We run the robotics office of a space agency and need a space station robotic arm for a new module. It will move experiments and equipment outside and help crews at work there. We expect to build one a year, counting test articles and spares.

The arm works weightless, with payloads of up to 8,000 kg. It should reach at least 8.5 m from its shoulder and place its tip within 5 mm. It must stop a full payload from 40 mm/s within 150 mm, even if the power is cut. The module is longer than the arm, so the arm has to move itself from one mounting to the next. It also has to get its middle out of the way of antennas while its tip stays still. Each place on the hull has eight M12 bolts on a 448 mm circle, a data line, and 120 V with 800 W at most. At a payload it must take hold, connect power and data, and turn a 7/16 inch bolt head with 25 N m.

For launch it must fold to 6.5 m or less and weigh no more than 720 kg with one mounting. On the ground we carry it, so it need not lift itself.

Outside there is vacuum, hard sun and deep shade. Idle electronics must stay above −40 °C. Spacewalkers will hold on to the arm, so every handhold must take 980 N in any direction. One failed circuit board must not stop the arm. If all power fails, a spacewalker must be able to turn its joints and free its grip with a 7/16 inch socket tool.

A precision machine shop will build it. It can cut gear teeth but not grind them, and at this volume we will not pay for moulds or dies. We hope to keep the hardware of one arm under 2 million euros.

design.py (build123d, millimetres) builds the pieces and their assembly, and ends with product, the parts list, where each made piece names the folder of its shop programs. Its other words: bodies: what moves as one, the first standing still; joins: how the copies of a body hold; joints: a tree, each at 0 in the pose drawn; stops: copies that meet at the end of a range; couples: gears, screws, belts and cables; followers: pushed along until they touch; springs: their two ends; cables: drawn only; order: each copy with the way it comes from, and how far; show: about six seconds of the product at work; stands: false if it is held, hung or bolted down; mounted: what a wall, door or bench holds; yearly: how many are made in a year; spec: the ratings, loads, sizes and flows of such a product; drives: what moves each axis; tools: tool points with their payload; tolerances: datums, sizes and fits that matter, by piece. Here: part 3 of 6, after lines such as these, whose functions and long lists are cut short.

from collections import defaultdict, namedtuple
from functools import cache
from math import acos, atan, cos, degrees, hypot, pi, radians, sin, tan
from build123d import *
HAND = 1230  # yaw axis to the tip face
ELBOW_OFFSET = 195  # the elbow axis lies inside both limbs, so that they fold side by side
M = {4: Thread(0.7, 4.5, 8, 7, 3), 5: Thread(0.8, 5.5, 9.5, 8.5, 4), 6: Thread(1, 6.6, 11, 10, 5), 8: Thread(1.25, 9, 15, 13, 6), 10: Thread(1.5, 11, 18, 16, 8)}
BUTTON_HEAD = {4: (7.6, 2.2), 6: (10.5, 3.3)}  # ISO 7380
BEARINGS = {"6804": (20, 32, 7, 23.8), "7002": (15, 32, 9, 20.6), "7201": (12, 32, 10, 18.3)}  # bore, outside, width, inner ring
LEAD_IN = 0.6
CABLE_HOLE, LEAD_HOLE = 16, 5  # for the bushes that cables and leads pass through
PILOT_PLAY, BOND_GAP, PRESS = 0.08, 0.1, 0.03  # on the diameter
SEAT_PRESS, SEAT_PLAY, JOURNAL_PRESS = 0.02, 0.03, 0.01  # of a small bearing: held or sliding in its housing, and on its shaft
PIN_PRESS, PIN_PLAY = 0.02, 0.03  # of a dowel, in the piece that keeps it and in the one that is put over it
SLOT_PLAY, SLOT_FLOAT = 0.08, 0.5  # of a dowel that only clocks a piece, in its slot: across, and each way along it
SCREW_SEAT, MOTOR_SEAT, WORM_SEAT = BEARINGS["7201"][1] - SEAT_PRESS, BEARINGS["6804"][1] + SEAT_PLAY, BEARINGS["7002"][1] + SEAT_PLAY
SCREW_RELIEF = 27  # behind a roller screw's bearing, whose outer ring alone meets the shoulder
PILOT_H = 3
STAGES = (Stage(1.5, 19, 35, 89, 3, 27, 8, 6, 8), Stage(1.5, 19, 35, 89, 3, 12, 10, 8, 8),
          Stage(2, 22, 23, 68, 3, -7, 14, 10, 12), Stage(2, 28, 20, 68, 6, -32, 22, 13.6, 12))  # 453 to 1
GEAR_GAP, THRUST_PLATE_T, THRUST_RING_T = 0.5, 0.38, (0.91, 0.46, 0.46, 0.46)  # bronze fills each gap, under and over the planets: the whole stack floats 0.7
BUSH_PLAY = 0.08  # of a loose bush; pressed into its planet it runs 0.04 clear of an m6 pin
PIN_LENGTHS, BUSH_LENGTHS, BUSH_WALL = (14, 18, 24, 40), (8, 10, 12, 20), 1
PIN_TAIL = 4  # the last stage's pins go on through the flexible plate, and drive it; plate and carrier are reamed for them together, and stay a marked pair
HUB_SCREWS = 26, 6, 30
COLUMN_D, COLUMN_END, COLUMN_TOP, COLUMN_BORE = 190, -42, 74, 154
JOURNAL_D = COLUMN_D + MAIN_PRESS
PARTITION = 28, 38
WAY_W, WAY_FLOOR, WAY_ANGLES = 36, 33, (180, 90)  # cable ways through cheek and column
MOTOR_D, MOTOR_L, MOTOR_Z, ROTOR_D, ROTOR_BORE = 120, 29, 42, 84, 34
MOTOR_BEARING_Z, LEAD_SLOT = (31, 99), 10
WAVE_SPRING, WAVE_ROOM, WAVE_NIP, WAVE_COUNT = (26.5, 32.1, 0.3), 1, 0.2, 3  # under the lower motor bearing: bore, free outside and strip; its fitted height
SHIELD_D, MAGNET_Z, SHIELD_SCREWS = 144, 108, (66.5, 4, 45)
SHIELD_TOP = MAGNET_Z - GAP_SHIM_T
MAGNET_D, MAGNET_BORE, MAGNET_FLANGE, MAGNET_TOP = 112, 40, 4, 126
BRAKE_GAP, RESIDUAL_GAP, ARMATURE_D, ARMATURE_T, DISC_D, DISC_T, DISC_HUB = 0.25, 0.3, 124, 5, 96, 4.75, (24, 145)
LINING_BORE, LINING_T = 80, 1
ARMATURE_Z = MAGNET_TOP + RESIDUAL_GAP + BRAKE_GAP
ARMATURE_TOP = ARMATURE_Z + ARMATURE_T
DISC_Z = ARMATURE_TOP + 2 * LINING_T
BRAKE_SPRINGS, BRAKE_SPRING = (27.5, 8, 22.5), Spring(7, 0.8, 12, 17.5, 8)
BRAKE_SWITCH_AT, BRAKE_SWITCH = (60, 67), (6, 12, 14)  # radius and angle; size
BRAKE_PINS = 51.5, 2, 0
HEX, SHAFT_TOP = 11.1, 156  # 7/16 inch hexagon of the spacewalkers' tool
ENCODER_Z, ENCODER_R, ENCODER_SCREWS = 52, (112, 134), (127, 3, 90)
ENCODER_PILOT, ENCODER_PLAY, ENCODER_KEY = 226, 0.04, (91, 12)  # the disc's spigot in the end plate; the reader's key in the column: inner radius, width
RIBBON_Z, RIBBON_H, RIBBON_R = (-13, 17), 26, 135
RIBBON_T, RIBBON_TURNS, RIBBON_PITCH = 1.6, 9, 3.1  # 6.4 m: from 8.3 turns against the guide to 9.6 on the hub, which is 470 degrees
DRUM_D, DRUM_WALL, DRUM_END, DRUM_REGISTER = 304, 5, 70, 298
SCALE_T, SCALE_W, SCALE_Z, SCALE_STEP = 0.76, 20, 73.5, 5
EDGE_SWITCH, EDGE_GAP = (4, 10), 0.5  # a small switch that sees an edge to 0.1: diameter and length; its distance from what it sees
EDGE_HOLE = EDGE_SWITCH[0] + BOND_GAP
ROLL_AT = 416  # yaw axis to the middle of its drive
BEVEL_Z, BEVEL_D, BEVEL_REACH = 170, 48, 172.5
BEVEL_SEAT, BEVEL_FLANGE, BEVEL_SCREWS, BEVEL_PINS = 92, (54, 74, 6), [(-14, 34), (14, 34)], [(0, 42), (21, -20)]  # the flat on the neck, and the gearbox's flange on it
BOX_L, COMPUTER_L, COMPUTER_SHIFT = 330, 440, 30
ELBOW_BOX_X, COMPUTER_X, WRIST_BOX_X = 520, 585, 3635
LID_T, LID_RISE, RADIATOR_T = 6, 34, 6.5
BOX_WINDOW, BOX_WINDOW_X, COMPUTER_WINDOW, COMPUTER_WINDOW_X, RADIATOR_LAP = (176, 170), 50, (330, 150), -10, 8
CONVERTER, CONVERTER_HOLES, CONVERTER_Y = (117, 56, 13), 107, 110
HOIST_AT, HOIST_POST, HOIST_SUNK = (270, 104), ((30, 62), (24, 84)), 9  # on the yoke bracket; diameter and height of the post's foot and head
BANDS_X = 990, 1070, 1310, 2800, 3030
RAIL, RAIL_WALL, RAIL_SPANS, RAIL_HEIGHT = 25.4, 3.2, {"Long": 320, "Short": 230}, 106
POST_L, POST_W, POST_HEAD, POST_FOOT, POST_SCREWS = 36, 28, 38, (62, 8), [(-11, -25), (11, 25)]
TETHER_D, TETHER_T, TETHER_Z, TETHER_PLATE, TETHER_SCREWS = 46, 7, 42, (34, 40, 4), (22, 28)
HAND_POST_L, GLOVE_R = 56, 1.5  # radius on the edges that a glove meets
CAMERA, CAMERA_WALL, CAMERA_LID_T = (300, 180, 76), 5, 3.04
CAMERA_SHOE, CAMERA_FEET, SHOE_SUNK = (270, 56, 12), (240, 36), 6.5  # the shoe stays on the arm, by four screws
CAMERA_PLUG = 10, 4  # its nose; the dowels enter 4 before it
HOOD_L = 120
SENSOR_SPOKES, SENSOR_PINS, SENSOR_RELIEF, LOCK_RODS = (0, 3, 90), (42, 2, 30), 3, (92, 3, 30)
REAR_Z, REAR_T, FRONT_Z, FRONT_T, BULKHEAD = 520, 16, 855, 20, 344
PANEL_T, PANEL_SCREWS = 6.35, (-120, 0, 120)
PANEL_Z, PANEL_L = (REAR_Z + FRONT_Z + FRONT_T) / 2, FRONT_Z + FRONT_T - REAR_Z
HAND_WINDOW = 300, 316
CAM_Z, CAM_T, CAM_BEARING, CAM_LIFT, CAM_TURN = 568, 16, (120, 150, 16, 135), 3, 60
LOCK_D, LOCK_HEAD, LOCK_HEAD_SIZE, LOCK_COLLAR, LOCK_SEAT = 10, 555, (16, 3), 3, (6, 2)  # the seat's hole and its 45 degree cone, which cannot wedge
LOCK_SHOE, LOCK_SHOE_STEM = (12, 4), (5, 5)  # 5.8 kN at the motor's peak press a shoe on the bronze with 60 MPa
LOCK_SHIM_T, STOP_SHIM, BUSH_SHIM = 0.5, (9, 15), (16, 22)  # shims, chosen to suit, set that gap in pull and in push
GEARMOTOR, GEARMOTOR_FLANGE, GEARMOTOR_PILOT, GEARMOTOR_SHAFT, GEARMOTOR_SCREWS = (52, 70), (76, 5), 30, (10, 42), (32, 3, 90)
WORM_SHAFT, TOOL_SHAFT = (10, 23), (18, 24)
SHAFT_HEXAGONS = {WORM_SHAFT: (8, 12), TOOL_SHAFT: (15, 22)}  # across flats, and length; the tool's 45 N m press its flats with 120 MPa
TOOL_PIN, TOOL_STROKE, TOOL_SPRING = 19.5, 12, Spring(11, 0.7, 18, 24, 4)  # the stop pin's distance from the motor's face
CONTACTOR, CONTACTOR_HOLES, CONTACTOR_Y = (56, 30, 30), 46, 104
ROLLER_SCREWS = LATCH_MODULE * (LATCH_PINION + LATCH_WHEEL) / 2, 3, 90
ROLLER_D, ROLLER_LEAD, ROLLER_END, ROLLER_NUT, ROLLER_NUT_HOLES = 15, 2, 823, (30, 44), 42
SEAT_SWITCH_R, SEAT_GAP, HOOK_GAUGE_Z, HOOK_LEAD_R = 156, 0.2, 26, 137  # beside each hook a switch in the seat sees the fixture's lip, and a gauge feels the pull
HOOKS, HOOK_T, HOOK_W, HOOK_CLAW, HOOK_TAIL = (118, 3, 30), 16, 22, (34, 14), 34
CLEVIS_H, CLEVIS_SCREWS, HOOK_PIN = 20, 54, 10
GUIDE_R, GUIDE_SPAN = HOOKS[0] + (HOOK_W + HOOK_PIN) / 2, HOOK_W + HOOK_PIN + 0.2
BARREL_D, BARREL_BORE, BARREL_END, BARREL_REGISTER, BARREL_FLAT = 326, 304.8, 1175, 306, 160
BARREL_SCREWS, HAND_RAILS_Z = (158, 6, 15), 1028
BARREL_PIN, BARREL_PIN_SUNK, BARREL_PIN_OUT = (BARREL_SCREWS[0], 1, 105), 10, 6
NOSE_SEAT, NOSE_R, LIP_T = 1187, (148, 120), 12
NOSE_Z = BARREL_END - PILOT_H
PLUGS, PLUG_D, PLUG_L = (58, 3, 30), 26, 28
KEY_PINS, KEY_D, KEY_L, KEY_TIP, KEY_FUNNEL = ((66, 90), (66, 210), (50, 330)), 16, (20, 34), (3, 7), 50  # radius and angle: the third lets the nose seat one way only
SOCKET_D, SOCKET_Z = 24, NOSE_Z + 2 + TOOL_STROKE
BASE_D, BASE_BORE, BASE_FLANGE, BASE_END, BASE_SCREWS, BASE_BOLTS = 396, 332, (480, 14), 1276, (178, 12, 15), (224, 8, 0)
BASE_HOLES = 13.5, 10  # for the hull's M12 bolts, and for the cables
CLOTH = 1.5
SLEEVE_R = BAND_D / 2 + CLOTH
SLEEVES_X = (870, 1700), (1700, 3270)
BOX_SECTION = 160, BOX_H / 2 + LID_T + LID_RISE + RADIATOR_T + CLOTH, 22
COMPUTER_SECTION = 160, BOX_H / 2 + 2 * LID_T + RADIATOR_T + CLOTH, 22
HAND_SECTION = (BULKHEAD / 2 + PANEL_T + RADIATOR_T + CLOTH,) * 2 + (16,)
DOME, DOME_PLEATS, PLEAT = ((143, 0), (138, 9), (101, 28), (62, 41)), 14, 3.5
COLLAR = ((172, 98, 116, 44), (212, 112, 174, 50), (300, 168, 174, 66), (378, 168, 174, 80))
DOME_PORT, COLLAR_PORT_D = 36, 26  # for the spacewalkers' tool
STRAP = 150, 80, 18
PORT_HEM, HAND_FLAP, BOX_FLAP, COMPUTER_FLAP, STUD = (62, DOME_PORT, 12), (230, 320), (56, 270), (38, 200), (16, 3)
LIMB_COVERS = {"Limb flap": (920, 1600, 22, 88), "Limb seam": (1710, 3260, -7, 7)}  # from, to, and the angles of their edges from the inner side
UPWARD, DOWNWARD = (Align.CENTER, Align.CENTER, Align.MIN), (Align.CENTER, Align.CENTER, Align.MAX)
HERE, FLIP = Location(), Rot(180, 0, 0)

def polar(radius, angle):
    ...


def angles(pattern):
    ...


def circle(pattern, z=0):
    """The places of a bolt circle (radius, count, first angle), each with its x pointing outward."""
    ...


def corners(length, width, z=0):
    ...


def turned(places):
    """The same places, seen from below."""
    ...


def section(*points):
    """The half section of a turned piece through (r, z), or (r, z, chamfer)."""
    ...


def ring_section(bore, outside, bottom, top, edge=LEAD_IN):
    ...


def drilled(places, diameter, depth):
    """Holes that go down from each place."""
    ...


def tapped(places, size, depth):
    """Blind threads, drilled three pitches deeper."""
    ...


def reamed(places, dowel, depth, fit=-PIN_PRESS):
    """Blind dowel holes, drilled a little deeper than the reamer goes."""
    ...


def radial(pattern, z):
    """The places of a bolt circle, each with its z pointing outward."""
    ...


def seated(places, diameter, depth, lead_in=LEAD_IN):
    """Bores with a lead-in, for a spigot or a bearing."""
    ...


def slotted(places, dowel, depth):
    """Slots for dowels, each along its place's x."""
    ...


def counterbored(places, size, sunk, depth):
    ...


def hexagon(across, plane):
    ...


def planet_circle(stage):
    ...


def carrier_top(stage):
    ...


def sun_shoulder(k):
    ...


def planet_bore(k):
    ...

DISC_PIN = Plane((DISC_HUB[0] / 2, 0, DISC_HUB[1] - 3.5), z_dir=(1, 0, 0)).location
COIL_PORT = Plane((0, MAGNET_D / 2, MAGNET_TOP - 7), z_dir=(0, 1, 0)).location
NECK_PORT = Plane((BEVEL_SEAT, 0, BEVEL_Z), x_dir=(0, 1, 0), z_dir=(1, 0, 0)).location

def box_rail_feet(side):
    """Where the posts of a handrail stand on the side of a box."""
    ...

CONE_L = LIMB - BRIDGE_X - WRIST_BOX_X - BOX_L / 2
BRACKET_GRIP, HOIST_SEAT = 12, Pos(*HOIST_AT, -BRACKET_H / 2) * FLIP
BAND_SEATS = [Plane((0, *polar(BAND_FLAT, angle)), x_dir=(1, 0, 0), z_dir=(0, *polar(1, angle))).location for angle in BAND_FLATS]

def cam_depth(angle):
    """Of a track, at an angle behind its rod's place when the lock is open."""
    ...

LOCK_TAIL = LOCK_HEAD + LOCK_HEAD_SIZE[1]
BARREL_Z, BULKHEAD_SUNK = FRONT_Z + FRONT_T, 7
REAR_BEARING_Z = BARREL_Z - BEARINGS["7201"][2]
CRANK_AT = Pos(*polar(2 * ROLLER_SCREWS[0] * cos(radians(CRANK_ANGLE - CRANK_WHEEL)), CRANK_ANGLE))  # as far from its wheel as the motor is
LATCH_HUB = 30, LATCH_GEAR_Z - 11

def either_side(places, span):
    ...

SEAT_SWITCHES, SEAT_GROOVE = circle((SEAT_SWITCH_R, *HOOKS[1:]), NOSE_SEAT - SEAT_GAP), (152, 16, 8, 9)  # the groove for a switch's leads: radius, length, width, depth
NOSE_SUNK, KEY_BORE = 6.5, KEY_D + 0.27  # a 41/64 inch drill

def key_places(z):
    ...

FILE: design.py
@cache
def make_nose():
    """The cone that finds the fixture, with a slot for each hook and a funnel for each of the fixture's pins."""
    width = BEARINGS["7201"][2]
    spigot, depth = (BARREL_REGISTER - PILOT_PLAY) / 2, HAND - NOSE_Z
    with BuildPart() as nose:
        revolve(section((GEARMOTOR_PILOT / 2, NOSE_Z, LEAD_IN), (spigot, NOSE_Z, LEAD_IN), (spigot, BARREL_END), (BARREL_D / 2 + CLOTH, BARREL_END, LEAD_IN), (BARREL_D / 2 + CLOTH, NOSE_SEAT, 0.4),
                        (NOSE_R[0], NOSE_SEAT), (NOSE_R[1], HAND), (GEARMOTOR_PILOT / 2, HAND, 2)), Axis.Z)
        with BuildSketch(Plane.XY.offset(HAND)):
            with Locations(*circle((107, *HOOKS[1:]))):
                RectangleRounded(56, HOOK_T + 2, 5)
        extrude(amount=-depth, mode=Mode.SUBTRACT)
        with BuildSketch(Plane.XY.offset(HAND)):
            with Locations(*circle((150, *HOOKS[1:]))):
                RectangleRounded(50, 64, 5)
        extrude(amount=NOSE_SEAT + LIP_T - 4 - HAND, mode=Mode.SUBTRACT)
        drilled(circle(PLUGS, HAND), PLUG_D, PLUG_L + 2)
        drilled(circle(PLUGS, HAND), 12, depth)
        seated(key_places(HAND), KEY_BORE, KEY_L[1], (KEY_FUNNEL - KEY_BORE) / 2)
        counterbored(circle(BARREL_SCREWS, NOSE_SEAT), 6, NOSE_SUNK, NOSE_SEAT - BARREL_END)
        slotted(turned(circle(BARREL_PIN, BARREL_END)), 6, BARREL_PIN_OUT + 1)
        seated(turned(circle(ROLLER_SCREWS, NOSE_Z)), SCREW_SEAT, width)
        drilled(turned(circle(ROLLER_SCREWS, NOSE_Z)), SCREW_RELIEF, width + 2)
        drilled(turned(circle((92, 6, 0), NOSE_Z)), 48, 46)  # lightening
        drilled([place * Pos(0, 0, SEAT_GAP) for place in SEAT_SWITCHES], EDGE_HOLE, NOSE_SEAT - NOSE_Z)
        with BuildSketch(Plane.XY.offset(NOSE_Z)):
            with Locations(*circle((SEAT_GROOVE[0], *HOOKS[1:]))):
                SlotOverall(*SEAT_GROOVE[1:3])
        extrude(amount=SEAT_GROOVE[3], mode=Mode.SUBTRACT)
        tapped(turned(circle(GEARMOTOR_SCREWS, NOSE_Z)), 4, 10)
        tapped(turned(either_side(circle((GUIDE_R, *HOOKS[1:]), NOSE_Z), CLEVIS_SCREWS)), 6, 14)
    return nose.part


SOCKET_TOP, SOCKET_FLOOR, SOCKET_HEX = HAND - 1, NOSE_Z + TOOL_SHAFT[1] + TOOL_SPRING.fitted, 11
SOCKET_DRIVE, SOCKET_SLOT = (SHAFT_HEXAGONS[TOOL_SHAFT][0] + 0.08, SHAFT_HEXAGONS[TOOL_SHAFT][1] + 0.5), 5


@cache
def make_tool_socket():
    """Turns the 7/16 inch bolt of a payload. It backs off against its spring until the hexagons line up, and follows the bolt's travel; the motor's hexagon drives it, and a pin in wide slots only ends its slide."""
    with BuildPart() as socket:
        revolve(ring_section(6, SOCKET_D, SOCKET_Z, SOCKET_TOP, 0.4), Axis.Z)
        drilled([Pos(0, 0, SOCKET_Z) * FLIP], TOOL_SPRING.outer + 1, SOCKET_FLOOR - SOCKET_Z)
        drilled([Pos(0, 0, SOCKET_Z) * FLIP], SHAFT_HEXAGONS[TOOL_SHAFT][0], SOCKET_DRIVE[1] + 2)
        extrude(hexagon(SOCKET_DRIVE[0], Plane.XY.offset(SOCKET_Z)), amount=SOCKET_DRIVE[1], mode=Mode.SUBTRACT)
        seated([Pos(0, 0, SOCKET_TOP)], HEX + 0.1, SOCKET_HEX + 2)
        extrude(hexagon(HEX + 0.2, Plane.XY.offset(SOCKET_TOP)), amount=-SOCKET_HEX, mode=Mode.SUBTRACT)
        with BuildSketch(Plane.YZ):
            with Locations((0, NOSE_Z + TOOL_PIN + TOOL_STROKE / 2)):
                SlotOverall(TOOL_STROKE + 4, SOCKET_SLOT, rotation=90)
        extrude(amount=SOCKET_D, both=True, mode=Mode.SUBTRACT)
    return socket.part


@cache
def make_key_pin():
    """Its point stands on z = 0."""
    radius, length = KEY_D / 2, sum(KEY_L)
    with BuildPart() as pin:
        revolve(section((0, 0), (KEY_TIP[0] / 2, 0), (radius, KEY_TIP[1]), (radius, length, 1), (0, length)), Axis.Z)
    return pin.part


@cache
def make_base_lip():
    """Half of the base point's ring, which seats on the nose; the hooks pull on its back."""
    top = NOSE_SEAT + LIP_T
    narrow = NOSE_R[0] - (NOSE_R[0] - NOSE_R[1]) * (LIP_T - 2) / (HAND - NOSE_SEAT) + 0.1
    with BuildPart() as lip:
        revolve(section((NOSE_R[0] + 0.1, NOSE_SEAT), (BASE_D / 2, NOSE_SEAT, 1), (BASE_D / 2, top, 1), (narrow, top, LEAD_IN), (narrow, top - 2)), Axis.Z)
        drilled(circle(BASE_SCREWS, top), M[10].clearance, LIP_T)
        split(bisect_by=Plane.XZ.offset(-0.5), keep=Keep.BOTTOM)
    return lip.part


@cache
def make_base_cup():
    """Bolted to the module's hull; three sockets and three pins stand in its pedestal."""
    top, floor, flange = NOSE_SEAT + LIP_T, BASE_END - 16, BASE_END - BASE_FLANGE[1]
    with BuildPart() as cup:
        revolve(section((0, top), (BASE_D / 2, top, 1), (BASE_D / 2, flange - 20), (BASE_D / 2 + 12, flange), (BASE_FLANGE[0] / 2, flange, 1), (BASE_FLANGE[0] / 2, BASE_END, 1), (0, BASE_END)), Axis.Z)
        drilled([Pos(0, 0, top) * FLIP], BASE_BORE, floor - top)
        with Locations((0, 0, HAND + 2)):
            Cylinder(PLUGS[0] + PLUG_D - 4, floor - HAND - 2, align=UPWARD)
        drilled(turned(circle(PLUGS, HAND + 2)), PLUG_D, PLUG_L)
        drilled(circle(PLUGS, BASE_END), BASE_HOLES[1], BASE_END - HAND)
        reamed(turned(key_places(HAND + 2)), KEY_D, KEY_L[0])
        tapped(turned(circle(BASE_SCREWS, top)), 10, 22)
        drilled(circle(BASE_BOLTS, BASE_END), BASE_HOLES[0], BASE_FLANGE[1])
    return cup.part


SEAM = 0.4


def box_section(plane, half_w, half_h, radius, shift=0):
    with BuildSketch(plane) as sketch:
        with Locations((shift, 0)):
            RectangleRounded(2 * half_w, 2 * half_h, min(radius, half_w - 0.5, half_h - 0.5))
    return sketch.sketch


def rail_holes(feet, length, width):
    return [(foot, length + 2, width + 2) for foot in feet]


def windows(size, height, x=0, y=0):
    return [(face * Pos(x, y if face is HERE else -y, height), *size) for face in (HERE, FLIP)]


def wrap(length, shape, holes):
    """A sheet wrapped round a box along x, with its seam on -y. holes: (place, length, width)."""
    half_w, half_h, radius = shape
    with BuildPart() as blanket:
        extrude(box_section(Plane.YZ, *shape), amount=length / 2, both=True)
        extrude(box_section(Plane.YZ, half_w - CLOTH, half_h - CLOTH, radius - CLOTH), amount=length / 2, both=True, mode=Mode.SUBTRACT)
        with Locations((0, -half_w, 0)):
            Box(length, 4 * CLOTH, SEAM, mode=Mode.SUBTRACT)
        for place, *size in holes:
            with Locations(place):
                Box(*size, 24, mode=Mode.SUBTRACT)
    return blanket.part


HAND_WRAP_L = PANEL_L + 4
CAMERA_SIDE = Plane((0, BULKHEAD / 2 + PANEL_T, 0), x_dir=(1, 0, 0), z_dir=(0, 1, 0)).location

WRAPS = {  # length, section, holes
    "Wrist box": (BOX_L, BOX_SECTION, windows(BOX_WINDOW, BOX_SECTION[1], BOX_WINDOW_X) + rail_holes(box_rail_feet(1), POST_L, POST_FOOT[0])),
    "Elbow box": (BOX_L, BOX_SECTION, windows(BOX_WINDOW, BOX_SECTION[1], -BOX_WINDOW_X) + rail_holes([Rot(0, 0, 180) * foot for foot in box_rail_feet(-1)], POST_L, POST_FOOT[0])),
    "Computer": (COMPUTER_L, COMPUTER_SECTION, windows(COMPUTER_WINDOW, COMPUTER_SECTION[1], COMPUTER_WINDOW_X)),
    "Hand": (HAND_WRAP_L, HAND_SECTION, windows(HAND_WINDOW, HAND_SECTION[1]) + [(CAMERA_SIDE, CAMERA_SHOE[0] + 4, CAMERA_SHOE[1] + 4)]),
}


@cache
def make_box_blanket(kind):
    return wrap(*WRAPS[kind])


LIMB_RAILS = (("Long", BANDS_X[0], 1), ("Short", BANDS_X[3], 0), ("Short", BANDS_X[3], 1))  # length, first post, seat on the bands
LIMB_CAMERA = Pos(BANDS_X[1] + CAMERA_FEET[0] / 2, 0) * BAND_SEATS[2]
SLEEVES = {  # from, to, outer radius, holes (x, angle from +y, length, width)
    "Inner limb": (*SLEEVES_X[0], SLEEVE_R, [(x, 270, POST_L + 2, POST_FOOT[0] + 8) for x in BANDS_X[:3:2]] + [(LIMB_CAMERA.position.X, 0, CAMERA_SHOE[0] + 4, CAMERA_SHOE[1] + 8)]),
    "Outer limb": (*SLEEVES_X[1], SLEEVE_R, [(x, angle, POST_L + 2, POST_FOOT[0] + 6) for x in BANDS_X[3:] for angle in (90, 270)]),
    "Barrel": (BARREL_Z + 2 + CLOTH, BARREL_END, BARREL_D / 2 + BOND_GAP + CLOTH,
               [(HAND_RAILS_Z + x * RAIL_SPANS["Short"] / 2, angle, HAND_POST_L + 2, POST_FOOT[0] + 4) for x in (-1, 1) for angle in angles(HOOKS)]),
}


@cache
def make_sleeve(kind):
    """A sheet rolled round x, with its seam on -y."""
    start, end, radius, holes = SLEEVES[kind]
    with BuildPart() as sleeve:
        with BuildSketch(Plane.YZ.offset(start)):
            Circle(radius)
            Circle(radius - CLOTH, mode=Mode.SUBTRACT)
            with Locations((-radius, 0)):
                Rectangle(4 * CLOTH, SEAM, mode=Mode.SUBTRACT)
        extrude(amount=end - start)
        for x, angle, length, width in holes:
            with BuildSketch(Plane.YZ.offset(x)):
                Polygon((0, 0), *[polar(2 * radius, angle + side * degrees(width / 2 / radius)) for side in (-1, 1)], align=None)
            extrude(amount=length / 2, both=True, mode=Mode.SUBTRACT)
    return sleeve.part


@cache
def make_limb_cover(kind):
    """A doubled strip on a sleeve: the flap beside the camera, or the stitched lap along the inner side. It is rolled round x, with its middle on +y."""
    start, end, first, last = LIMB_COVERS[kind]
    with BuildPart() as cover:
        with BuildSketch(Plane.XY.rotated(((first - last) / 2, 0, 0))):
            with Locations((start, SLEEVE_R)):
                Rectangle(end - start, 2 * CLOTH, align=(Align.MIN, Align.MIN))
        revolve(axis=Axis.X, revolution_arc=last - first)
    return cover.part


ROUND = (SLEEVE_R + CLOTH + 0.3,) * 3
FUNNELS = {  # length, wide section, narrow section, shift of the wide one
    "Wrist": (WRIST_BOX_X - BOX_L / 2 - SLEEVES_X[1][1], BOX_SECTION, ROUND, 0),
    "Pitch": (CONE_L - 7, BOX_SECTION, (75, 122, 18), 0),
    "Elbow": (SLEEVES_X[0][0] - ELBOW_BOX_X - BOX_L / 2, BOX_SECTION, ROUND, 0),
    "Computer": (SLEEVES_X[0][0] - COMPUTER_X - COMPUTER_L / 2, COMPUTER_SECTION, ROUND, -COMPUTER_SHIFT),
    "Sensor": (REAR_Z - 2 - COLLAR[-1][0] - 8, HAND_SECTION, (163, 163, 163), 0),
}


def funnel_body(kind, inset=0, past=0):
    """Along z from the wide end; with an inset, the room inside, which for a pad goes on past both ends."""
    length, wide, narrow, shift = FUNNELS[kind]
    corner = lambda half_w, half_h, radius, at=0: hypot(half_w + abs(at) - radius, half_h - radius) + radius
    less = inset * hypot(1, (corner(*wide, shift) - corner(*narrow)) / length) ** 0.4
    share = -past / 6 / length
    longer = [a + share * (b - a) for a, b in zip(wide, narrow)]
    with BuildPart() as body:
        rows = (share * length, longer, shift * (1 - share)), (length, narrow, 0)
        sketches = [box_section(Plane.XY.offset(z), *[size - less for size in shape], at - shift * inset / 400) for z, shape, at in rows]
        loft(sketches, ruled=True)
        if past:
            extrude(sketches[0], amount=past, dir=(0, 0, -1))
            extrude(sketches[1], amount=past, dir=(0, 0, 1))
    return body.part


@cache
def make_funnel(kind):
    """Leads from a square blanket to a round or narrow one."""
    with BuildPart() as funnel:
        add(funnel_body(kind))
        add(funnel_body(kind, CLOTH), mode=Mode.SUBTRACT)
    return funnel.part


def dome_body(inset=0):
    """Gathered in pleats toward a flat crown."""
    with BuildPart() as body:
        for k, (radius, z) in enumerate(DOME):
            dr, dz = (inset * f for f in ((1.2, 0), (0.8, 0.7), (0.4, 1), (0.2, 1))[k])
            pleat = PLEAT * (0, 0.6, 1.6, 1)[k]
            with BuildSketch(Plane.XY.offset(z - dz)):
                Polygon(*[polar(radius - dr - pleat * (i % 2), angle) for i, angle in enumerate(angles((0, 2 * DOME_PLEATS, 0)))], align=None)
        loft(ruled=True)
    return body.part


@cache
def make_dome(port):
    with BuildPart() as dome:
        add(dome_body())
        add(dome_body(CLOTH), mode=Mode.SUBTRACT)
        if port:
            drilled([Pos(0, 0, DOME[-1][1])], DOME_PORT, 2 * CLOTH)
    return dome.part


def collar_body(inset=0, past=0):
    with BuildPart() as body:
        rows = [(x + inset * (0, 0.5, 0.2, 0)[k], w - inset * 1.13, h - inset * (1.5, 1, 1, 1)[k], r - inset) for k, (x, w, h, r) in enumerate(COLLAR)]
        sketches = [box_section(Plane.YZ.offset(x), *shape) for x, *shape in rows]
        loft(sketches, ruled=True)
        if past:
            extrude(sketches[0], amount=past, dir=(-1, 0, 0))
            extrude(sketches[-1], amount=past, dir=(1, 0, 0))
    return body.part


COLLAR_PORT = Pos(ROLL_AT - BEVEL_Z, 0, COLLAR[-1][2])


@cache
def make_collar(port):
    """Half of the blanket round the roll joint; one half has the port of the hand drive."""
    with BuildPart() as collar:
        add(collar_body())
        add(collar_body(CLOTH), mode=Mode.SUBTRACT)
        split(bisect_by=Plane.XY)
        if port:
            drilled([COLLAR_PORT], COLLAR_PORT_D, 2 * CLOTH)
    return collar.part


BRACKET_BLANKETS = {  # at the hinge and at the box: x, outer side, inner side, half height
    "Drum": ((55, 45, 186, 108), (COMPUTER_X - COMPUTER_L / 2, -COMPUTER_SHIFT - COMPUTER_SECTION[0], COMPUTER_SECTION[0] - COMPUTER_SHIFT, COMPUTER_SECTION[1])),
    "Yoke": ((55, 45, 186, 127), (ELBOW_BOX_X - BOX_L / 2, -BOX_SECTION[0], BOX_SECTION[0], BOX_SECTION[1])),
}
DRUM_ROOM, BRACKET_BLANKET_R = 160, 30
BRACKET_STUDS = {"Drum": (2, (260, -120, 0)), "Yoke": (3, (240, 0, -145))}  # on which side, and near which point


def bracket_sides(kind):
    """Its inner side, top, outer side and bottom, each looking outward."""
    (x0, outer0, inner0, height0), (x1, outer1, inner1, height1) = BRACKET_BLANKETS[kind]
    length, rise = x1 - x0, height1 - height0
    return [Plane((x0, inner0, 0), z_dir=(inner0 - inner1, length, 0)), Plane((x0, 0, height0), z_dir=(-rise, 0, length)),
            Plane((x0, outer0, 0), z_dir=(outer1 - outer0, -length, 0)), Plane((x0, 0, -height0), z_dir=(-rise, 0, -length))]


def bracket_stud(kind):
    k, near = BRACKET_STUDS[kind]
    side = bracket_sides(kind)[k]
    return Plane(Vector(near).project_to_plane(side), z_dir=side.z_dir).location


@cache
def make_bracket_blanket(kind):
    """A tapering wrap with its seam on the inner side, cut back round the drum."""
    start, end = (row[0] for row in BRACKET_BLANKETS[kind])
    with BuildPart() as body:
        Box(2 * end, 4 * ELBOW_OFFSET, 4 * ELBOW_OFFSET, align=(Align.MIN, Align.CENTER, Align.CENTER))
        split(bisect_by=Plane.YZ.offset(end + BRACKET_BLANKET_R), keep=Keep.BOTTOM)
        for side in bracket_sides(kind):
            split(bisect_by=side, keep=Keep.BOTTOM)
        fillet(body.edges().filter_by(lambda edge: abs((edge @ 0).X - (edge @ 1).X) > 1), BRACKET_BLANKET_R)
        split(bisect_by=Plane.YZ.offset(start - 8))
        split(bisect_by=Plane.YZ.offset(end - 1), keep=Keep.BOTTOM)
    skin = Shell(body.faces().filter_by(Plane.YZ, reverse=True))
    skin -= [Pos(0, ELBOW_OFFSET) * cutter for cutter in (Cylinder(DRUM_ROOM, 2 * end), Box(3 * end, ELBOW_OFFSET, SEAM))]
    if kind == "Yoke":
        skin -= HOIST_SEAT * Cylinder(HOIST_POST[0][0] / 2 + 2, HOIST_POST[1][1], align=UPWARD)
    with BuildPart() as blanket:
        add(Solid.thicken(Shell(skin.faces()), -CLOTH))
    return blanket.part


@cache
def make_hand_end_blanket():
    with BuildPart() as end:
        extrude(box_section(Plane.XY, *HAND_SECTION), amount=CLOTH)
        drilled([Pos(0, 0, CLOTH)], BARREL_D + 1, CLOTH)
        drilled([CRANK_AT * Pos(0, 0, CLOTH)], COLLAR_PORT_D, CLOTH)
    return end.part


def hood_body(inset=0):
    """Along z from the camera's rear face."""
    half_w, half_h = CAMERA[1] / 2 - inset, (CAMERA[2] + CAMERA_LID_T) / 2 - inset
    with BuildPart() as body:
        loft([box_section(Plane.XY, half_w, half_h, 9 - inset), box_section(Plane.XY.offset(HOOD_L - inset), half_w - 12, half_h - 8, 20 - inset)], ruled=True)
        fillet(body.edges().group_by(Axis.Z)[-1], 12 - inset)
    return body.part


@cache
def make_camera_hood():
    with BuildPart() as hood:
        add(hood_body())
        add(hood_body(CLOTH), mode=Mode.SUBTRACT)
    return hood.part


@cache
def make_strap():
    """A carrying loop of webbing."""
    span, reach, width = STRAP
    with BuildPart() as strap:
        with BuildSketch():
            Ellipse(reach, span / 2)
            Ellipse(reach - width, span / 2 - width, mode=Mode.SUBTRACT)
            split(bisect_by=Plane.YZ)
            Rectangle(width, span, align=(Align.MAX, Align.CENTER))
        extrude(amount=2 * CLOTH)
    return strap.part


@cache
def make_flap(size):
    """A doubled panel that covers a blanket's lacing."""
    with BuildPart() as flap:
        with BuildSketch():
            RectangleRounded(*size, 4)
        extrude(amount=2 * CLOTH)
    return flap.part


@cache
def make_port_hem(sizes=PORT_HEM):
    """The doubled edge round the port of a hand drive, or round a camera's bolt."""
    side, port, corner = sizes
    with BuildPart() as hem:
        with BuildSketch():
            RectangleRounded(side, side, corner)
            Circle(port / 2, mode=Mode.SUBTRACT)
        extrude(amount=2 * CLOTH)
    return hem.part


@cache
def make_window_hem(size):
    """The doubled edge round a radiator."""
    with BuildPart() as hem:
        with BuildSketch():
            RectangleRounded(size[0] + 44, size[1] + 44 * (size != HAND_WINDOW) + 20 * (size == HAND_WINDOW), 4)
            Rectangle(*size, mode=Mode.SUBTRACT)
        extrude(amount=2 * CLOTH)
    return hem.part


# ---------------------------------------------------------------- Bought parts
@cache
def make_screw(size, length):
    """ISO 4762."""
    with BuildPart() as screw:
        revolve(section((0, -length), (size / 2, -length, 0.5), (size / 2, 0), (M[size].head / 2, 0), (M[size].head / 2, size, size / 10), (0, size)), Axis.Z)
        extrude(hexagon(M[size].key, Plane.XY.offset(size)), amount=-0.55 * size, mode=Mode.SUBTRACT)
    return screw.part


@cache
def make_button_screw(size, length):
    """ISO 7380."""
    head, height = BUTTON_HEAD[size]
    with BuildPart() as screw:
        revolve(section((0, -length), (size / 2, -length, 0.5), (size / 2, 0), (head / 2, 0), (head / 2, 0.15 * height), (0.45 * head, 0.4 * height), (0.22 * head, height), (0, height)), Axis.Z)
        extrude(hexagon(0.62 * size, Plane.XY.offset(height)), amount=-0.6 * height, mode=Mode.SUBTRACT)
    return screw.part


@cache
def make_set_screw(size, length):
    """ISO 4026."""
    with BuildPart() as screw:
        revolve(section((0, -length), (size / 2, -length, 0.6), (size / 2, 0), (0, 0)), Axis.Z)
        extrude(hexagon(size / 2, Plane.XY), amount=-0.4 * length, mode=Mode.SUBTRACT)
    return screw.part


@cache
def make_dowel(diameter, length):
    """ISO 2338."""
    with BuildPart() as dowel:
        revolve(section((0, 0), (diameter / 2, 0, diameter / 10), (diameter / 2, length, diameter / 10), (0, length)), Axis.Z)
    return dowel.part


@cache
def make_thin_nut():
    """ISO 4035, M12 x 1."""
    with BuildPart() as nut:
        extrude(hexagon(18, Plane.XY), amount=6)
        drilled([Pos(0, 0, 6)], 12, 6)
    return nut.part


@cache
def make_ring(bore, outside, bottom, top):
    """A plain ring: a stator, a rotor, a coil, a tube."""
    with BuildPart() as ring:
        revolve(ring_section(bore, outside, bottom, top, 0.3), Axis.Z)
    return ring.part


@cache
def make_shim_ring(bore, outside):
    """DIN 988."""
    with BuildPart() as shim:
        revolve(ring_section(bore + BOND_GAP, outside, 0, LOCK_SHIM_T, 0), Axis.Z)
    return shim.part


@cache
def make_wave_spring():
    """One turn of strip, which clings in its bore. Its crests stand into the bearing's outer ring, which they press; its ends overlap"""
    bore, outside, strip = WAVE_SPRING
    rise = WAVE_ROOM + WAVE_NIP - strip
    rims = [Edge.make_spline([(*polar(d / 2, angle), rise * (1 + cos(radians(WAVE_COUNT * angle))) / 2) for angle in angles((0, 8 * WAVE_COUNT, 0))], periodic=True) for d in (bore, outside)]
    with BuildPart() as spring:
        add(Solid.extrude(Face.make_surface_from_curves(*rims), (0, 0, strip)))
    return spring.part


@cache
def make_edge_switch(length=EDGE_SWITCH[1]):
    """Its face on z = 0, body below."""
    with BuildPart() as switch:
        Cylinder(EDGE_SWITCH[0] / 2, length, align=DOWNWARD)
    return switch.part


@cache
def make_lock_shoe():
    """A pad on a ball, in a cup with a stem; it lies flat on the cam's ramp."""
    (pad, thick), (stem, length), cup, face = LOCK_SHOE, LOCK_SHOE_STEM, LOCK_HEAD_SIZE[0] / 2, CAM_Z + cam_depth(0)
    slope = degrees(atan(CAM_LIFT / radians(CAM_TURN) / LOCK_RODS[0]))
    with BuildPart() as shoe:
        revolve(section((0, LOCK_TAIL - length), (stem / 2, LOCK_TAIL - length, 0.4), (stem / 2, LOCK_TAIL), (cup, LOCK_TAIL, 0.4), (cup, face - thick - 2, 1.5),
                        (pad / 3, face - thick - 2), (pad / 3, face - 1), (0, face - 1)), Axis.Z)
        add(Pos(0, 0, face) * Rot(slope, 0, 0) * Solid.revolve(section((0, -thick), (pad / 2, -thick, 1), (pad / 2, 0, 0.5), (0, 0)).face(), 360, Axis.Z))
    return shoe.part


@cache
def make_camera_plug():
    """Mating face on z = 0, body above."""
    body, (nose, length) = (CABLE_HOLE - BOND_GAP) / 2, CAMERA_PLUG
    with BuildPart() as plug:
        revolve(section((0, -length), (nose / 2, -length, 1), (nose / 2, 0), (body, 0, 0.3), (body, 3 * length, 1), (0, 3 * length)), Axis.Z)
    return plug.part


@cache
def make_camera_socket():
    """Its insert floats, and finds the plug."""
    nose, length = CAMERA_PLUG
    with BuildPart() as socket:
        Cylinder((CABLE_HOLE - BOND_GAP) / 2, 2 * length, align=DOWNWARD)
        seated([HERE], nose + 0.2, length + 0.5)
    return socket.part


def make_planet_bush(k):
    return make_ring(STAGES[k].pin + BUSH_PLAY, planet_bore(k) + PRESS, 0, BUSH_LENGTHS[k])


def make_inner_ring(bearing):
    return make_ring(bearing[0], bearing[3], 0, bearing[2])


def make_outer_ring(bearing):
    return make_ring(bearing[3] + 0.06, bearing[1], 0, bearing[2])


@cache
def make_motor_stator():
    """Its iron, with the potted end turns of the two windings above and below."""
    bore, outer, top = ROTOR_D / 2 + 0.5, MOTOR_D / 2, MOTOR_Z + MOTOR_L
    with BuildPart() as stator:
        revolve(ring_section(2 * bore, 2 * outer, MOTOR_Z, top), Axis.Z)
        with Locations(*circle((bore + 6, 24, 0), top)):
            Box(9, 3, 6, align=DOWNWARD, mode=Mode.SUBTRACT)
    return stator.part


@cache
def make_encoder_disc():
    with BuildPart() as disc:
        revolve(ring_section(2 * ENCODER_R[0], 2 * ENCODER_R[1], ENCODER_Z, DRUM_END), Axis.Z)
        revolve(ring_section(ENCODER_PILOT - 8, ENCODER_PILOT - ENCODER_PLAY, DRUM_END - 1, DRUM_END + PILOT_H, 0.4), Axis.Z)
        drilled(circle(ENCODER_SCREWS, DRUM_END), 4, 13)
        with Locations((-ENCODER_R[1], 0, ENCODER_Z)):
            Box(4, WAY_W, 4, align=UPWARD, mode=Mode.SUBTRACT)
    return disc.part


@cache
def make_encoder_reader():
    """Its key clocks it on the column, and stands on the keyway's floor; the epoxy fills 0.1 on each side of it."""
    (inner, width), top = ENCODER_KEY, DRUM_END - 2
    with BuildPart() as reader:
        revolve(ring_section(JOURNAL_D + ENCODER_PLAY, 2 * ENCODER_R[0] - 0.6, ENCODER_Z, top, 0.3), Axis.Z)
        with Locations((0, -inner, ENCODER_Z)):
            Box(width - 2 * BOND_GAP, 8, top - ENCODER_Z, align=(Align.CENTER, Align.MAX, Align.MIN))
    return reader.part


RIBBON_END = RIBBON_R - 6


@cache
def make_ribbon_coils():
    hub, thick, pitch, turns = COLUMN_D / 2 + 3, RIBBON_T, RIBBON_PITCH, RIBBON_TURNS
    with BuildPart() as coils:
        revolve(ring_section(JOURNAL_D + BOND_GAP, 2 * hub, RIBBON_Z[0], RIBBON_Z[1] + RIBBON_H, 0.5), Axis.Z)
        revolve(ring_section(2 * hub - 2, 2 * RIBBON_END - 1, RIBBON_Z[1] - 2.5, RIBBON_Z[1] - 1.5, 0.2), Axis.Z)
        with BuildSketch() as spiral:
            for k in range(2 * turns):  # half turns about two centres
                radius, side = hub + thick / 4 + pitch * k / 2, (1, -1)[k % 2]
                with Locations((-side * pitch / 4, 0)):
                    SlotArc(Edge.make_circle(radius + pitch / 4, start_angle=0, end_angle=180).rotate(Axis.Z, 90 - 90 * side), thick)
        for z in RIBBON_Z:
            extrude(spiral.sketch.moved(Pos(0, 0, z)), amount=RIBBON_H, dir=(0, 0, 1))
    return coils.part


@cache
def make_ribbon_guide():
    """The outer turn of the coils and its guide, which go round with the drum."""
    return make_ring(2 * RIBBON_END, 2 * RIBBON_R - BOND_GAP, RIBBON_Z[0], RIBBON_Z[1] + RIBBON_H)


@cache
def make_block(length, width, height):
    """A switch, a heater or a connector block."""
    with BuildPart() as block:
        Box(length, width, height, align=UPWARD)
    return block.part


@cache
def make_radiator(window):
    """Mirror tiles of about 40 on a plate."""
    size = [side + 2 * RADIATOR_LAP for side in window]
    counts = [round(side / 42) for side in window]
    with BuildPart() as radiator:
        Box(*size, RADIATOR_T, align=UPWARD)
        with BuildSketch(Plane.XY.offset(RADIATOR_T)):
            with GridLocations(window[0] / counts[0], 0, counts[0] - 1, 1):
                Rectangle(1.5, window[1])
            with GridLocations(0, window[1] / counts[1], 1, counts[1] - 1):
                Rectangle(window[0], 1.5)
        extrude(amount=-0.6, mode=Mode.SUBTRACT)
    return radiator.part


@cache
def make_tether_eye():
    """A ring on a plate. 980 N along the rail give 500 MPa in it, half its yield."""
    with BuildPart() as eye:
        with BuildSketch():
            RectangleRounded(*TETHER_PLATE[:2], 4)
        extrude(amount=TETHER_PLATE[2])
        with Locations(Pos(0, 0, TETHER_D / 2 + 0.5) * Rot(0, 90, 0)):
            Torus((TETHER_D - TETHER_T) / 2, TETHER_T / 2, rotation=(0, 0, 90))
        drilled(corners(*TETHER_SCREWS, TETHER_PLATE[2]), M[4].clearance, TETHER_PLATE[2])
    return eye.part


@cache
def make_contactor():
    with BuildPart() as contactor:
        Box(*CONTACTOR[:2], 5, align=UPWARD)
        Box(CONTACTOR_HOLES - 12, *CONTACTOR[1:], align=UPWARD)
        drilled([Pos(x * CONTACTOR_HOLES / 2, 0, 5) for x in (-1, 1)], M[4].clearance, 5)
    return contactor.part


@cache
def make_converter():
    with BuildPart() as converter:
        Box(*CONVERTER[:2], 5, align=UPWARD)
        Box(CONVERTER_HOLES - 12, *CONVERTER[1:], align=UPWARD)
        drilled([Pos(x * CONVERTER_HOLES / 2, 0, 5) for x in (-1, 1)], M[4].clearance, 5)
    return converter.part


BEVEL_FLOOR, BEVEL_COLLAR = SHAFT_TOP - 6, (12, SHAFT_TOP - 3, SHAFT_TOP + 1)


@cache
def make_bevel_case():
    """A cartridge that goes in through the neck's wall as far as its flange, which two dowels locate, one in a hole and one in a slot; in the roll joint's frame."""
    hole, slot = [Vector(*at) for at in BEVEL_PINS]
    with BuildPart() as case:
        with Locations(Plane.YZ.offset(-24).location * Pos(0, BEVEL_Z)):
            Cylinder(BEVEL_D / 2 - 0.3, BEVEL_REACH + 24, align=UPWARD)
        with BuildSketch(Plane(NECK_PORT)):
            with Locations((0, -BEVEL_D / 2 - 1)):
                RectangleRounded(*BEVEL_FLANGE[:2], 6, align=(Align.CENTER, Align.MIN))
        extrude(amount=BEVEL_FLANGE[2])
        drilled([NECK_PORT * Pos(*at, BEVEL_FLANGE[2]) for at in BEVEL_SCREWS], M[5].clearance, BEVEL_FLANGE[2])
        drilled([NECK_PORT * Pos(hole) * Pos(0, 0, BEVEL_FLANGE[2])], 4 + PIN_PLAY, BEVEL_FLANGE[2])
        with BuildSketch(Plane(NECK_PORT)):
            SlotCenterPoint(slot, slot + (hole - slot).normalized() * SLOT_FLOAT, 4 + SLOT_PLAY)
        extrude(amount=BEVEL_FLANGE[2], mode=Mode.SUBTRACT)
        drilled([Plane((BEVEL_REACH, 0, BEVEL_Z), z_dir=(1, 0, 0)).location], 20.1, BEVEL_REACH)
        drilled([Plane((BEVEL_REACH, 0, BEVEL_Z), z_dir=(1, 0, 0)).location], 26, 16)
        drilled([Pos(0, 0, BEVEL_Z + 12)], 20.1, BEVEL_D)
        drilled([Pos(0, 0, BEVEL_COLLAR[2] + 0.05)], 2 * BEVEL_COLLAR[0] + 0.1, BEVEL_COLLAR[2] - BEVEL_COLLAR[1] + 0.1)
    return case.part


@cache
def make_bevel_wheel():
    collar, low, high = BEVEL_COLLAR
    with BuildPart() as wheel:
        revolve(section((0, BEVEL_FLOOR), (10, BEVEL_FLOOR), (10, low), (collar, low), (collar, high), (10, high), (10, BEVEL_Z - 10), (6, BEVEL_Z - 6), (0, BEVEL_Z - 6)), Axis.Z)
        extrude(hexagon(HEX + 0.4, Plane.XY.offset(BEVEL_FLOOR)), amount=7, mode=Mode.SUBTRACT)  # loose, so that it puts no side load on the motor's shaft
        with Locations((0, 0, BEVEL_FLOOR)):
            Cone(HEX / 2 + 2, HEX / 2, 2, align=UPWARD, mode=Mode.SUBTRACT)
    return wheel.part


@cache
def make_bevel_shaft():
    """Along z from the joint's axis; it ends in the 7/16 inch hexagon."""
    with BuildPart() as shaft:
        revolve(section((0, 6.5), (6, 6.5), (10, 10.5), (10, BEVEL_REACH - 16), (0, BEVEL_REACH - 16)), Axis.Z)
        extrude(hexagon(HEX, Plane.XY.offset(BEVEL_REACH - 16)), amount=15)
    return shaft.part


@cache
def make_gearmotor(shaft=GEARMOTOR_SHAFT):
    """Mounting face on z = 0, body above, shaft below."""
    (body, length), (flange, thick) = GEARMOTOR, GEARMOTOR_FLANGE
    bore, pilot = shaft[0] / 2 + 0.03, GEARMOTOR_PILOT / 2 - 0.03
    with BuildPart() as motor:
        revolve(section((bore, -2), (pilot, -2, 0.4), (pilot, 0), (flange / 2, 0), (flange / 2, thick), (body / 2, thick), (body / 2, 42), (body / 2 - 2, 42), (body / 2 - 2, length, 2),
                        (0, length), (0, 30.1), (bore + 3, 30.1), (bore + 3, 19.9), (bore, 19.9)), Axis.Z)
        drilled(circle(GEARMOTOR_SCREWS, thick), M[4].clearance, thick)
    return motor.part


@cache
def make_gearmotor_shaft(sizes=GEARMOTOR_SHAFT):
    """The latch motor's has a flat; the others end in a hexagon, and the socket tool's has a cross hole."""
    radius, length = sizes[0] / 2, sizes[1]
    across, flats = SHAFT_HEXAGONS.get(sizes, (0, 0))
    with BuildPart() as shaft:
        revolve(section((0, flats - length), (radius, flats - length, 0.3), (radius, 20), (radius + 3, 20), (radius + 3, 30), (0, 30)), Axis.Z)
        if flats:
            extrude(hexagon(across, Plane.XY.offset(-length)), amount=flats)
        else:
            with Locations((radius - 1, 0, -length)):
                Box(2, 2 * radius, 32, align=(Align.MIN, Align.CENTER, Align.MIN), mode=Mode.SUBTRACT)
        if sizes == TOOL_SHAFT:
            drilled(radial((radius, 1, 0), -TOOL_PIN), 4 + PIN_PLAY, 2 * radius)
    return shaft.part


@cache
def make_roller_screw():
    journal, _, width, _ = BEARINGS["7201"]
    seat = (journal + JOURNAL_PRESS) / 2
    with BuildPart() as screw:
        revolve(section((0, ROLLER_END), (journal / 2, ROLLER_END, 0.6), (journal / 2, REAR_BEARING_Z), (seat, REAR_BEARING_Z + 0.5), (seat, BARREL_Z), (ROLLER_D / 2, BARREL_Z),
                        (ROLLER_D / 2, NOSE_Z), (seat, NOSE_Z), (seat, NOSE_Z + width, 0.6), (0, NOSE_Z + width)), Axis.Z)
        with Locations((journal / 2 - 1, 0, LATCH_HUB[1] + 1)):
            Box(2, journal, 9, align=(Align.MIN, Align.CENTER, Align.MIN), mode=Mode.SUBTRACT)
    return screw.part


@cache
def make_roller_nut():
    """Flange below z = 0."""
    with BuildPart() as nut:
        Cylinder(ROLLER_NUT[0] / 2 - 0.05, ROLLER_NUT[1] - 8, align=UPWARD)
        with BuildSketch():
            SlotOverall(ROLLER_NUT_HOLES + 14, ROLLER_NUT[0] + 2, rotation=90)
        extrude(amount=-8)
        drilled([Pos(0, 0, ROLLER_NUT[1])], ROLLER_D + 0.06, 2 * ROLLER_NUT[1])
        drilled(either_side([HERE], ROLLER_NUT_HOLES), M[5].clearance, 8)
    return nut.part


@cache
def make_plug():
    """Mating face on z = 0, body below."""
    with BuildPart() as plug:
        Cylinder((PLUG_D - BOND_GAP) / 2, PLUG_L, align=DOWNWARD)
        drilled([HERE], 18.2, 9)
    return plug.part


@cache
def make_base_socket():
    with BuildPart() as socket:
        Cylinder((PLUG_D - BOND_GAP) / 2, PLUG_L, align=UPWARD)
        Cylinder(9, 12, align=DOWNWARD)
    return socket.part


@cache
def make_lens(diameter, depth):
    """A camera module or a lamp: its barrel goes through the front wall, its bezel lies outside."""
    with BuildPart() as lens:
        revolve(section((0, -depth), (diameter / 2, -depth, 1), (diameter / 2, 0), (diameter / 2 + 3, 0), (diameter / 2 + 3, 6, 1), (diameter / 2 - 3, 6), (diameter / 2 - 5, 2), (0, 3)), Axis.Z)
    return lens.part


# ---------------------------------------------------------------- Where the pieces go, in their order of assembly
PLACES, BODIES = defaultdict(list), defaultdict(list)
JOINS, JOINTS, COUPLES, FOLLOWERS, STOPS, SPRINGS, DRIVES, CABLES = ([] for _ in range(8))
UP, DOWN, AHEAD, BACK = (0, 0, 1), (0, 0, -1), (1, 0, 0), (-1, 0, 0)


def point(frame, at=(0, 0, 0)):
    return [round(v, 3) for v in (frame * Pos(*at)).position]


def toward(frame, way=UP):
    return [round(v, 6) for v in (frame * Pos(*way)).position - frame.position]


def copies(piece, body, frame, at=(HERE,)):
    """Sets copies of a piece on a body, and gives their names."""
    names = []
    for place in at:
        PLACES[piece].append(frame * place)
        names.append(f"{piece}-{len(PLACES[piece])}")
    BODIES[body] += names
    return names


def join(these, those, how):
    """Pair by pair, or all of these to one."""
    JOINS.extend([a, b, how] for a, b in zip(these, those * len(these) if len(those) == 1 else those))


class Bench:
    """The steps that build one group. way: where a piece comes from, in its frame."""

    def __init__(self, name):
        self.name, self.steps = name, []

    def put(self, names, frame, way=UP, travel=60):
        self.steps.append({"put": names, "from": toward(frame, way), "travel": travel} if self.steps else {"put": names})
        return names

    def lead(self, names, frame, *moves):
        """On a way with corners, given from the place outward."""
        self.steps.append({"put": names, "path": [toward(frame, move) for move in moves]})

    def fit(self, piece, body, frame, way=UP, travel=60, at=(HERE,)):
        return self.put(copies(piece, body, frame, at), frame, way, travel)

    def unit(self, pieces, bodies, frame, way=UP, travel=60):
        """The fixed and the moving parts of a bought unit, together."""
        parts = [copies(piece, body, frame) for piece, body in zip(pieces, bodies)]
        self.put([part[0] for part in parts], frame, way, travel)
        return parts

    def screws(self, size, length, body, frame, at, kind="Screw", travel=0):
        return self.put(copies(f"{kind} M{size}x{length}", body, frame, at), frame * at[0], UP, travel or length + 12)

    def wrap(self, piece, body, frame):
        names = copies(piece, body, frame)
        self.steps.append({"put": names, "in_place": "wound"})
        return names

    def built(self, group):
        self.steps.append({"group": group.name, "steps": group.steps})
        return ["@" + group.name]

    def take(self, group, frame, way=UP, travel=100):
        self.put(self.built(group), frame, way, travel)


def joint(name, on, moves, frame, axis=UP, kind="hinge", **more):
    JOINTS.append({"name": name, "type": kind, "on": on, "moves": moves, "at": point(frame), "axis": toward(frame, axis), **more})


def spring(name, frame, length, seat, pushes):
    SPRINGS.append({"copy": name, "from": [seat, point(frame)], "to": [pushes, point(frame, (0, 0, length))]})


def way_through(frame, *points):
    return [Vector(point(frame, at)) for at in points]


def cable(kind, body, way):
    """Straight runs between the corners of a way, with bends of over three diameters. body: one for the whole way, or one for each corner."""
    diameter, finish = {"power": (4, "#e6cf3c plastic"), "data": (4, "#3b62b0 plastic"), "loom": (4, "white plastic"), "out": (1.4, "#c0281e plastic"), "back": (1.4, "black plastic")}[kind]
    runs = [b - a for a, b in zip(way, way[1:])]
    bodies = [body] * len(way) if isinstance(body, str) else body
    through = [(bodies[0], way[0], runs[0])]
    for on, corner, before, after in zip(bodies[1:], way[1:], runs, runs[1:]):
        setback = max(3.1 * diameter * tan(radians(before.get_angle(after)) / 2), diameter)
        through += [(on, corner - before.normalized() * setback, before), (on, corner + after.normalized() * setback, after)]
    through.append((bodies[-1], way[-1], runs[-1]))
    CABLES.append({"d": diameter, "finish": finish, "through": [[on, [round(v, 2) for v in at], [round(v, 4) for v in run.normalized()]] for on, at, run in through]})


def leads(body, way):
    """Two wires side by side."""
    runs = [(b - a).normalized() for a, b in zip(way, way[1:])]
    ways = [runs[0].cross(run).normalized() for run in (*runs, Vector(1, 2, 3)) if runs[0].cross(run).length > 0.1]
    aside = min(ways, key=lambda across: max(abs(across.dot(run)) for run in runs)) * 0.75
    for kind, shift in (("out", aside), ("back", -aside)):
        cable(kind, body, [at + shift for at in way[:-1]] + [way[-1] + shift - runs[-1] * shift.dot(runs[-1])])


def bearing(bench, size, inner, outer, frame, way=UP, travel=60):
    return bench.unit((f"{size} inner ring", f"{size} outer ring"), (inner, outer), frame, way, travel)


def stage_ratio(stage):
    return 1 + stage.ring / stage.sun


def sun_angles(output):
    """How the four suns stand when the last carrier stands at this angle; each carrier stands as the next sun does."""
    found = [output]
    for stage in reversed(STAGES):
        found.insert(0, (found[0] * stage_ratio(stage) + 180 / stage.sun * (stage.planet % 2 == 0)) % 360)
    return found

def motor_unit(bench, name, fixed, frame, shaft_frame):
    """Column, motor, resolver and brake. Gives the column, the first sun and the motor's two parts."""
    rotor, armature = f"{name} motor", f"{name} brake"
    column = bench.fit("Column", fixed, frame)
    join(bench.fit("Wave spring", fixed, frame * Pos(0, 0, MOTOR_BEARING_Z[0] - WAVE_ROOM)), column, "clamp")
    lower = bearing(bench, "Motor bearing", rotor, fixed, frame * Pos(0, 0, MOTOR_BEARING_Z[0]))
    shaft = bench.fit("Motor shaft", rotor, shaft_frame, travel=70)
    motor = bench.unit(("Motor stator", "Motor rotor"), (fixed, rotor), frame, travel=125)
    resolver = bench.unit(("Resolver stator", "Resolver rotor"), (fixed, rotor), frame, travel=90)
    upper = bearing(bench, "Motor bearing", rotor, fixed, frame * Pos(0, 0, MOTOR_BEARING_Z[1]), travel=70)
    shield = bench.fit("Motor shield", fixed, frame, travel=90)
    bench.fit("Brake gap shim", fixed, frame * Pos(0, 0, SHIELD_TOP))
    magnet = bench.fit("Brake magnet", fixed, frame)
    bench.screws(4, 45, fixed, frame, circle(SHIELD_SCREWS, MAGNET_Z + MAGNET_FLANGE))
    join(bench.fit("Brake coil", fixed, frame) + bench.fit("Lead bush", fixed, frame * COIL_PORT), magnet, "glue")
    join(bench.fit("Dowel 4x20", fixed, frame, at=circle(BRAKE_PINS, ARMATURE_TOP - 20)), magnet, "press")
    shim = bench.fit("Brake shim", fixed, frame * Pos(0, 0, MAGNET_TOP))
    join(shim + bench.fit("Brake switch", fixed, frame * Rot(0, 0, BRAKE_SWITCH_AT[1]) * Pos(BRAKE_SWITCH_AT[0], 0, MAGNET_Z + MAGNET_FLANGE)), magnet, "glue")
    seats = circle(BRAKE_SPRINGS, ARMATURE_Z - BRAKE_SPRING.fitted)
    for one, seat in zip(bench.fit("Brake spring", fixed, frame, at=seats), seats):
        spring(one, frame * seat, BRAKE_SPRING.fitted, fixed, armature)
    plate = bench.fit("Brake armature", armature, frame)
    linings = [bench.fit("Brake lining", body, frame * Pos(0, 0, ARMATURE_TOP + k * LINING_T))[0] for k, body in enumerate((armature, rotor))]
    disc = bench.fit("Brake disc", rotor, shaft_frame)
    join(linings, plate + disc, "glue")
    join(bench.fit(f"Dowel 3x{DISC_HUB[0]}", rotor, shaft_frame * DISC_PIN * Pos(0, 0, -DISC_HUB[0])), disc, "press")
    join(bench.fit("Thrust ring 1", fixed, frame * Pos(0, 0, PARTITION[0] - THRUST_RING_T[0]), DOWN, 90), column, "glue")
    sun = bench.fit("Sun 1", rotor, shaft_frame, DOWN, 90)
    join(lower[0] + upper[0] + sun, shaft, "press")
    join(motor[0] + motor[1] + resolver[0] + resolver[1], column + shaft + shield + shaft, "glue")
    joint(rotor, fixed, rotor, frame * Pos(0, 0, MOTOR_Z))
    joint(armature, fixed, armature, frame * Pos(0, 0, DISC_Z), DOWN, "slide", range=[0, BRAKE_GAP])
    STOPS.extend({"joint": armature, "at": at, "between": pair} for at, pair in ((0, linings), (BRAKE_GAP, plate + shim)))
    return column, sun, motor


def planet_stage(name, k, sun, ring, fixed, output, frame, turns):
    """A carrier with its pins and planets, and the next sun, as a group."""
    stage, last = STAGES[k], k == len(STAGES) - 1
    body, at = output if last else f"{name} carrier {k + 1}", frame * Rot(0, 0, turns[k + 1])
    carrier_joint, sun_joint = name if last else body, f"{name} carrier {k}" if k else f"{name} motor"
    group, pattern = Bench(f"{name} stage {k + 1}"), planet_circle(stage)
    carrier = group.fit(f"Carrier {k + 1}", body, at)
    pins = group.fit(f"Dowel {stage.pin}x{PIN_LENGTHS[k]}", body, at, at=circle(pattern, carrier_top(stage) - stage.carrier - PIN_TAIL * last))
    join(pins, carrier, "press")
    group.fit(f"Thrust plate {k + 1}", body, at * Pos(0, 0, carrier_top(stage)))
    planets, bushes, bushed = [], [], Bench(f"{name} planets {k + 1}")
    for j, (angle, pin) in enumerate(zip(angles(pattern), circle(pattern, stage.top - stage.width))):
        planet = f"{name} planet {k + 1}{'abcdef'[j]}"
        planets += copies(f"Planet {k + 1}", planet, at * pin * Rot(0, 0, -(turns[k + 1] + angle) * stage.ring / stage.planet))
        bushes += copies(f"Planet bush {k + 1}", planet, at * pin * Pos(0, 0, (stage.width - BUSH_LENGTHS[k]) / 2))
        joint(planet, body, planet, at * pin)
        COUPLES.append({"follows": planet, "drive": carrier_joint, "ratio": -stage.ring / stage.planet, "between": planets[-1:] + ring})
    bushed.put(planets, at)
    join(bushed.put(bushes, at), planets, "press")
    group.take(bushed, at)
    COUPLES.append({"follows": sun_joint, "drive": f"{name} planet {k + 1}a", "ratio": -stage_ratio(stage) * stage.planet / stage.ring, "between": sun + planets[:1]})
    if last:
        join(pins, group.fit("Flex plate", body, at * Pos(0, 0, -DRUM_END), DOWN), "press")
        group.screws(8, 14, body, at, turned(circle(HUB_SCREWS, -DRUM_END)))
        return group, None
    joint(body, fixed, body, frame * Pos(0, 0, carrier_top(stage)))
    join(group.fit(f"Thrust ring {k + 2}", body, at * Pos(0, 0, sun_shoulder(k + 1) - THRUST_RING_T[k + 1]), DOWN), carrier, "glue")
    sun = group.fit(f"Sun {k + 2}", body, at, DOWN)
    join(sun, carrier, "press")
    return group, sun


def end_plate(bench, name, output, frame, at, way):
    """An end plate with its scale band. Gives the plate."""
    group = Bench(name)
    plate = group.fit("End plate", output, frame * at)
    join(group.fit("Scale band", output, frame * at * Pos(0, 0, SCALE_Z) * Rot(0, 0, 180), DOWN), plate, "glue")
    bench.take(group, frame, way, 110)
    return plate


def main_bearing(bench, fixed, output, frame, way, journal):
    """It is pressed onto its journal by the inner ring. The outer ring slides into the last end plate, so that no press goes through the balls."""
    inner, outer = bearing(bench, "Main bearing", fixed, output, frame * Pos(0, 0, COLUMN_TOP), way)
    join(inner, journal, "press")
    join(outer, [f"End plate-{len(PLACES['End plate'])}"], "glue")  # a retaining compound of medium strength keeps it from creeping, and lets it be drawn


def fit_cheek(bench, name, piece, fixed, output, frame):
    """The cheek gets its main bearing while it lies on the anvil, and the two go on together. Gives the cheek."""
    group = Bench(name)
    cheek = group.fit(piece, fixed, frame)
    main_bearing(group, fixed, output, frame, DOWN, cheek)
    bench.take(group, frame)
    return cheek
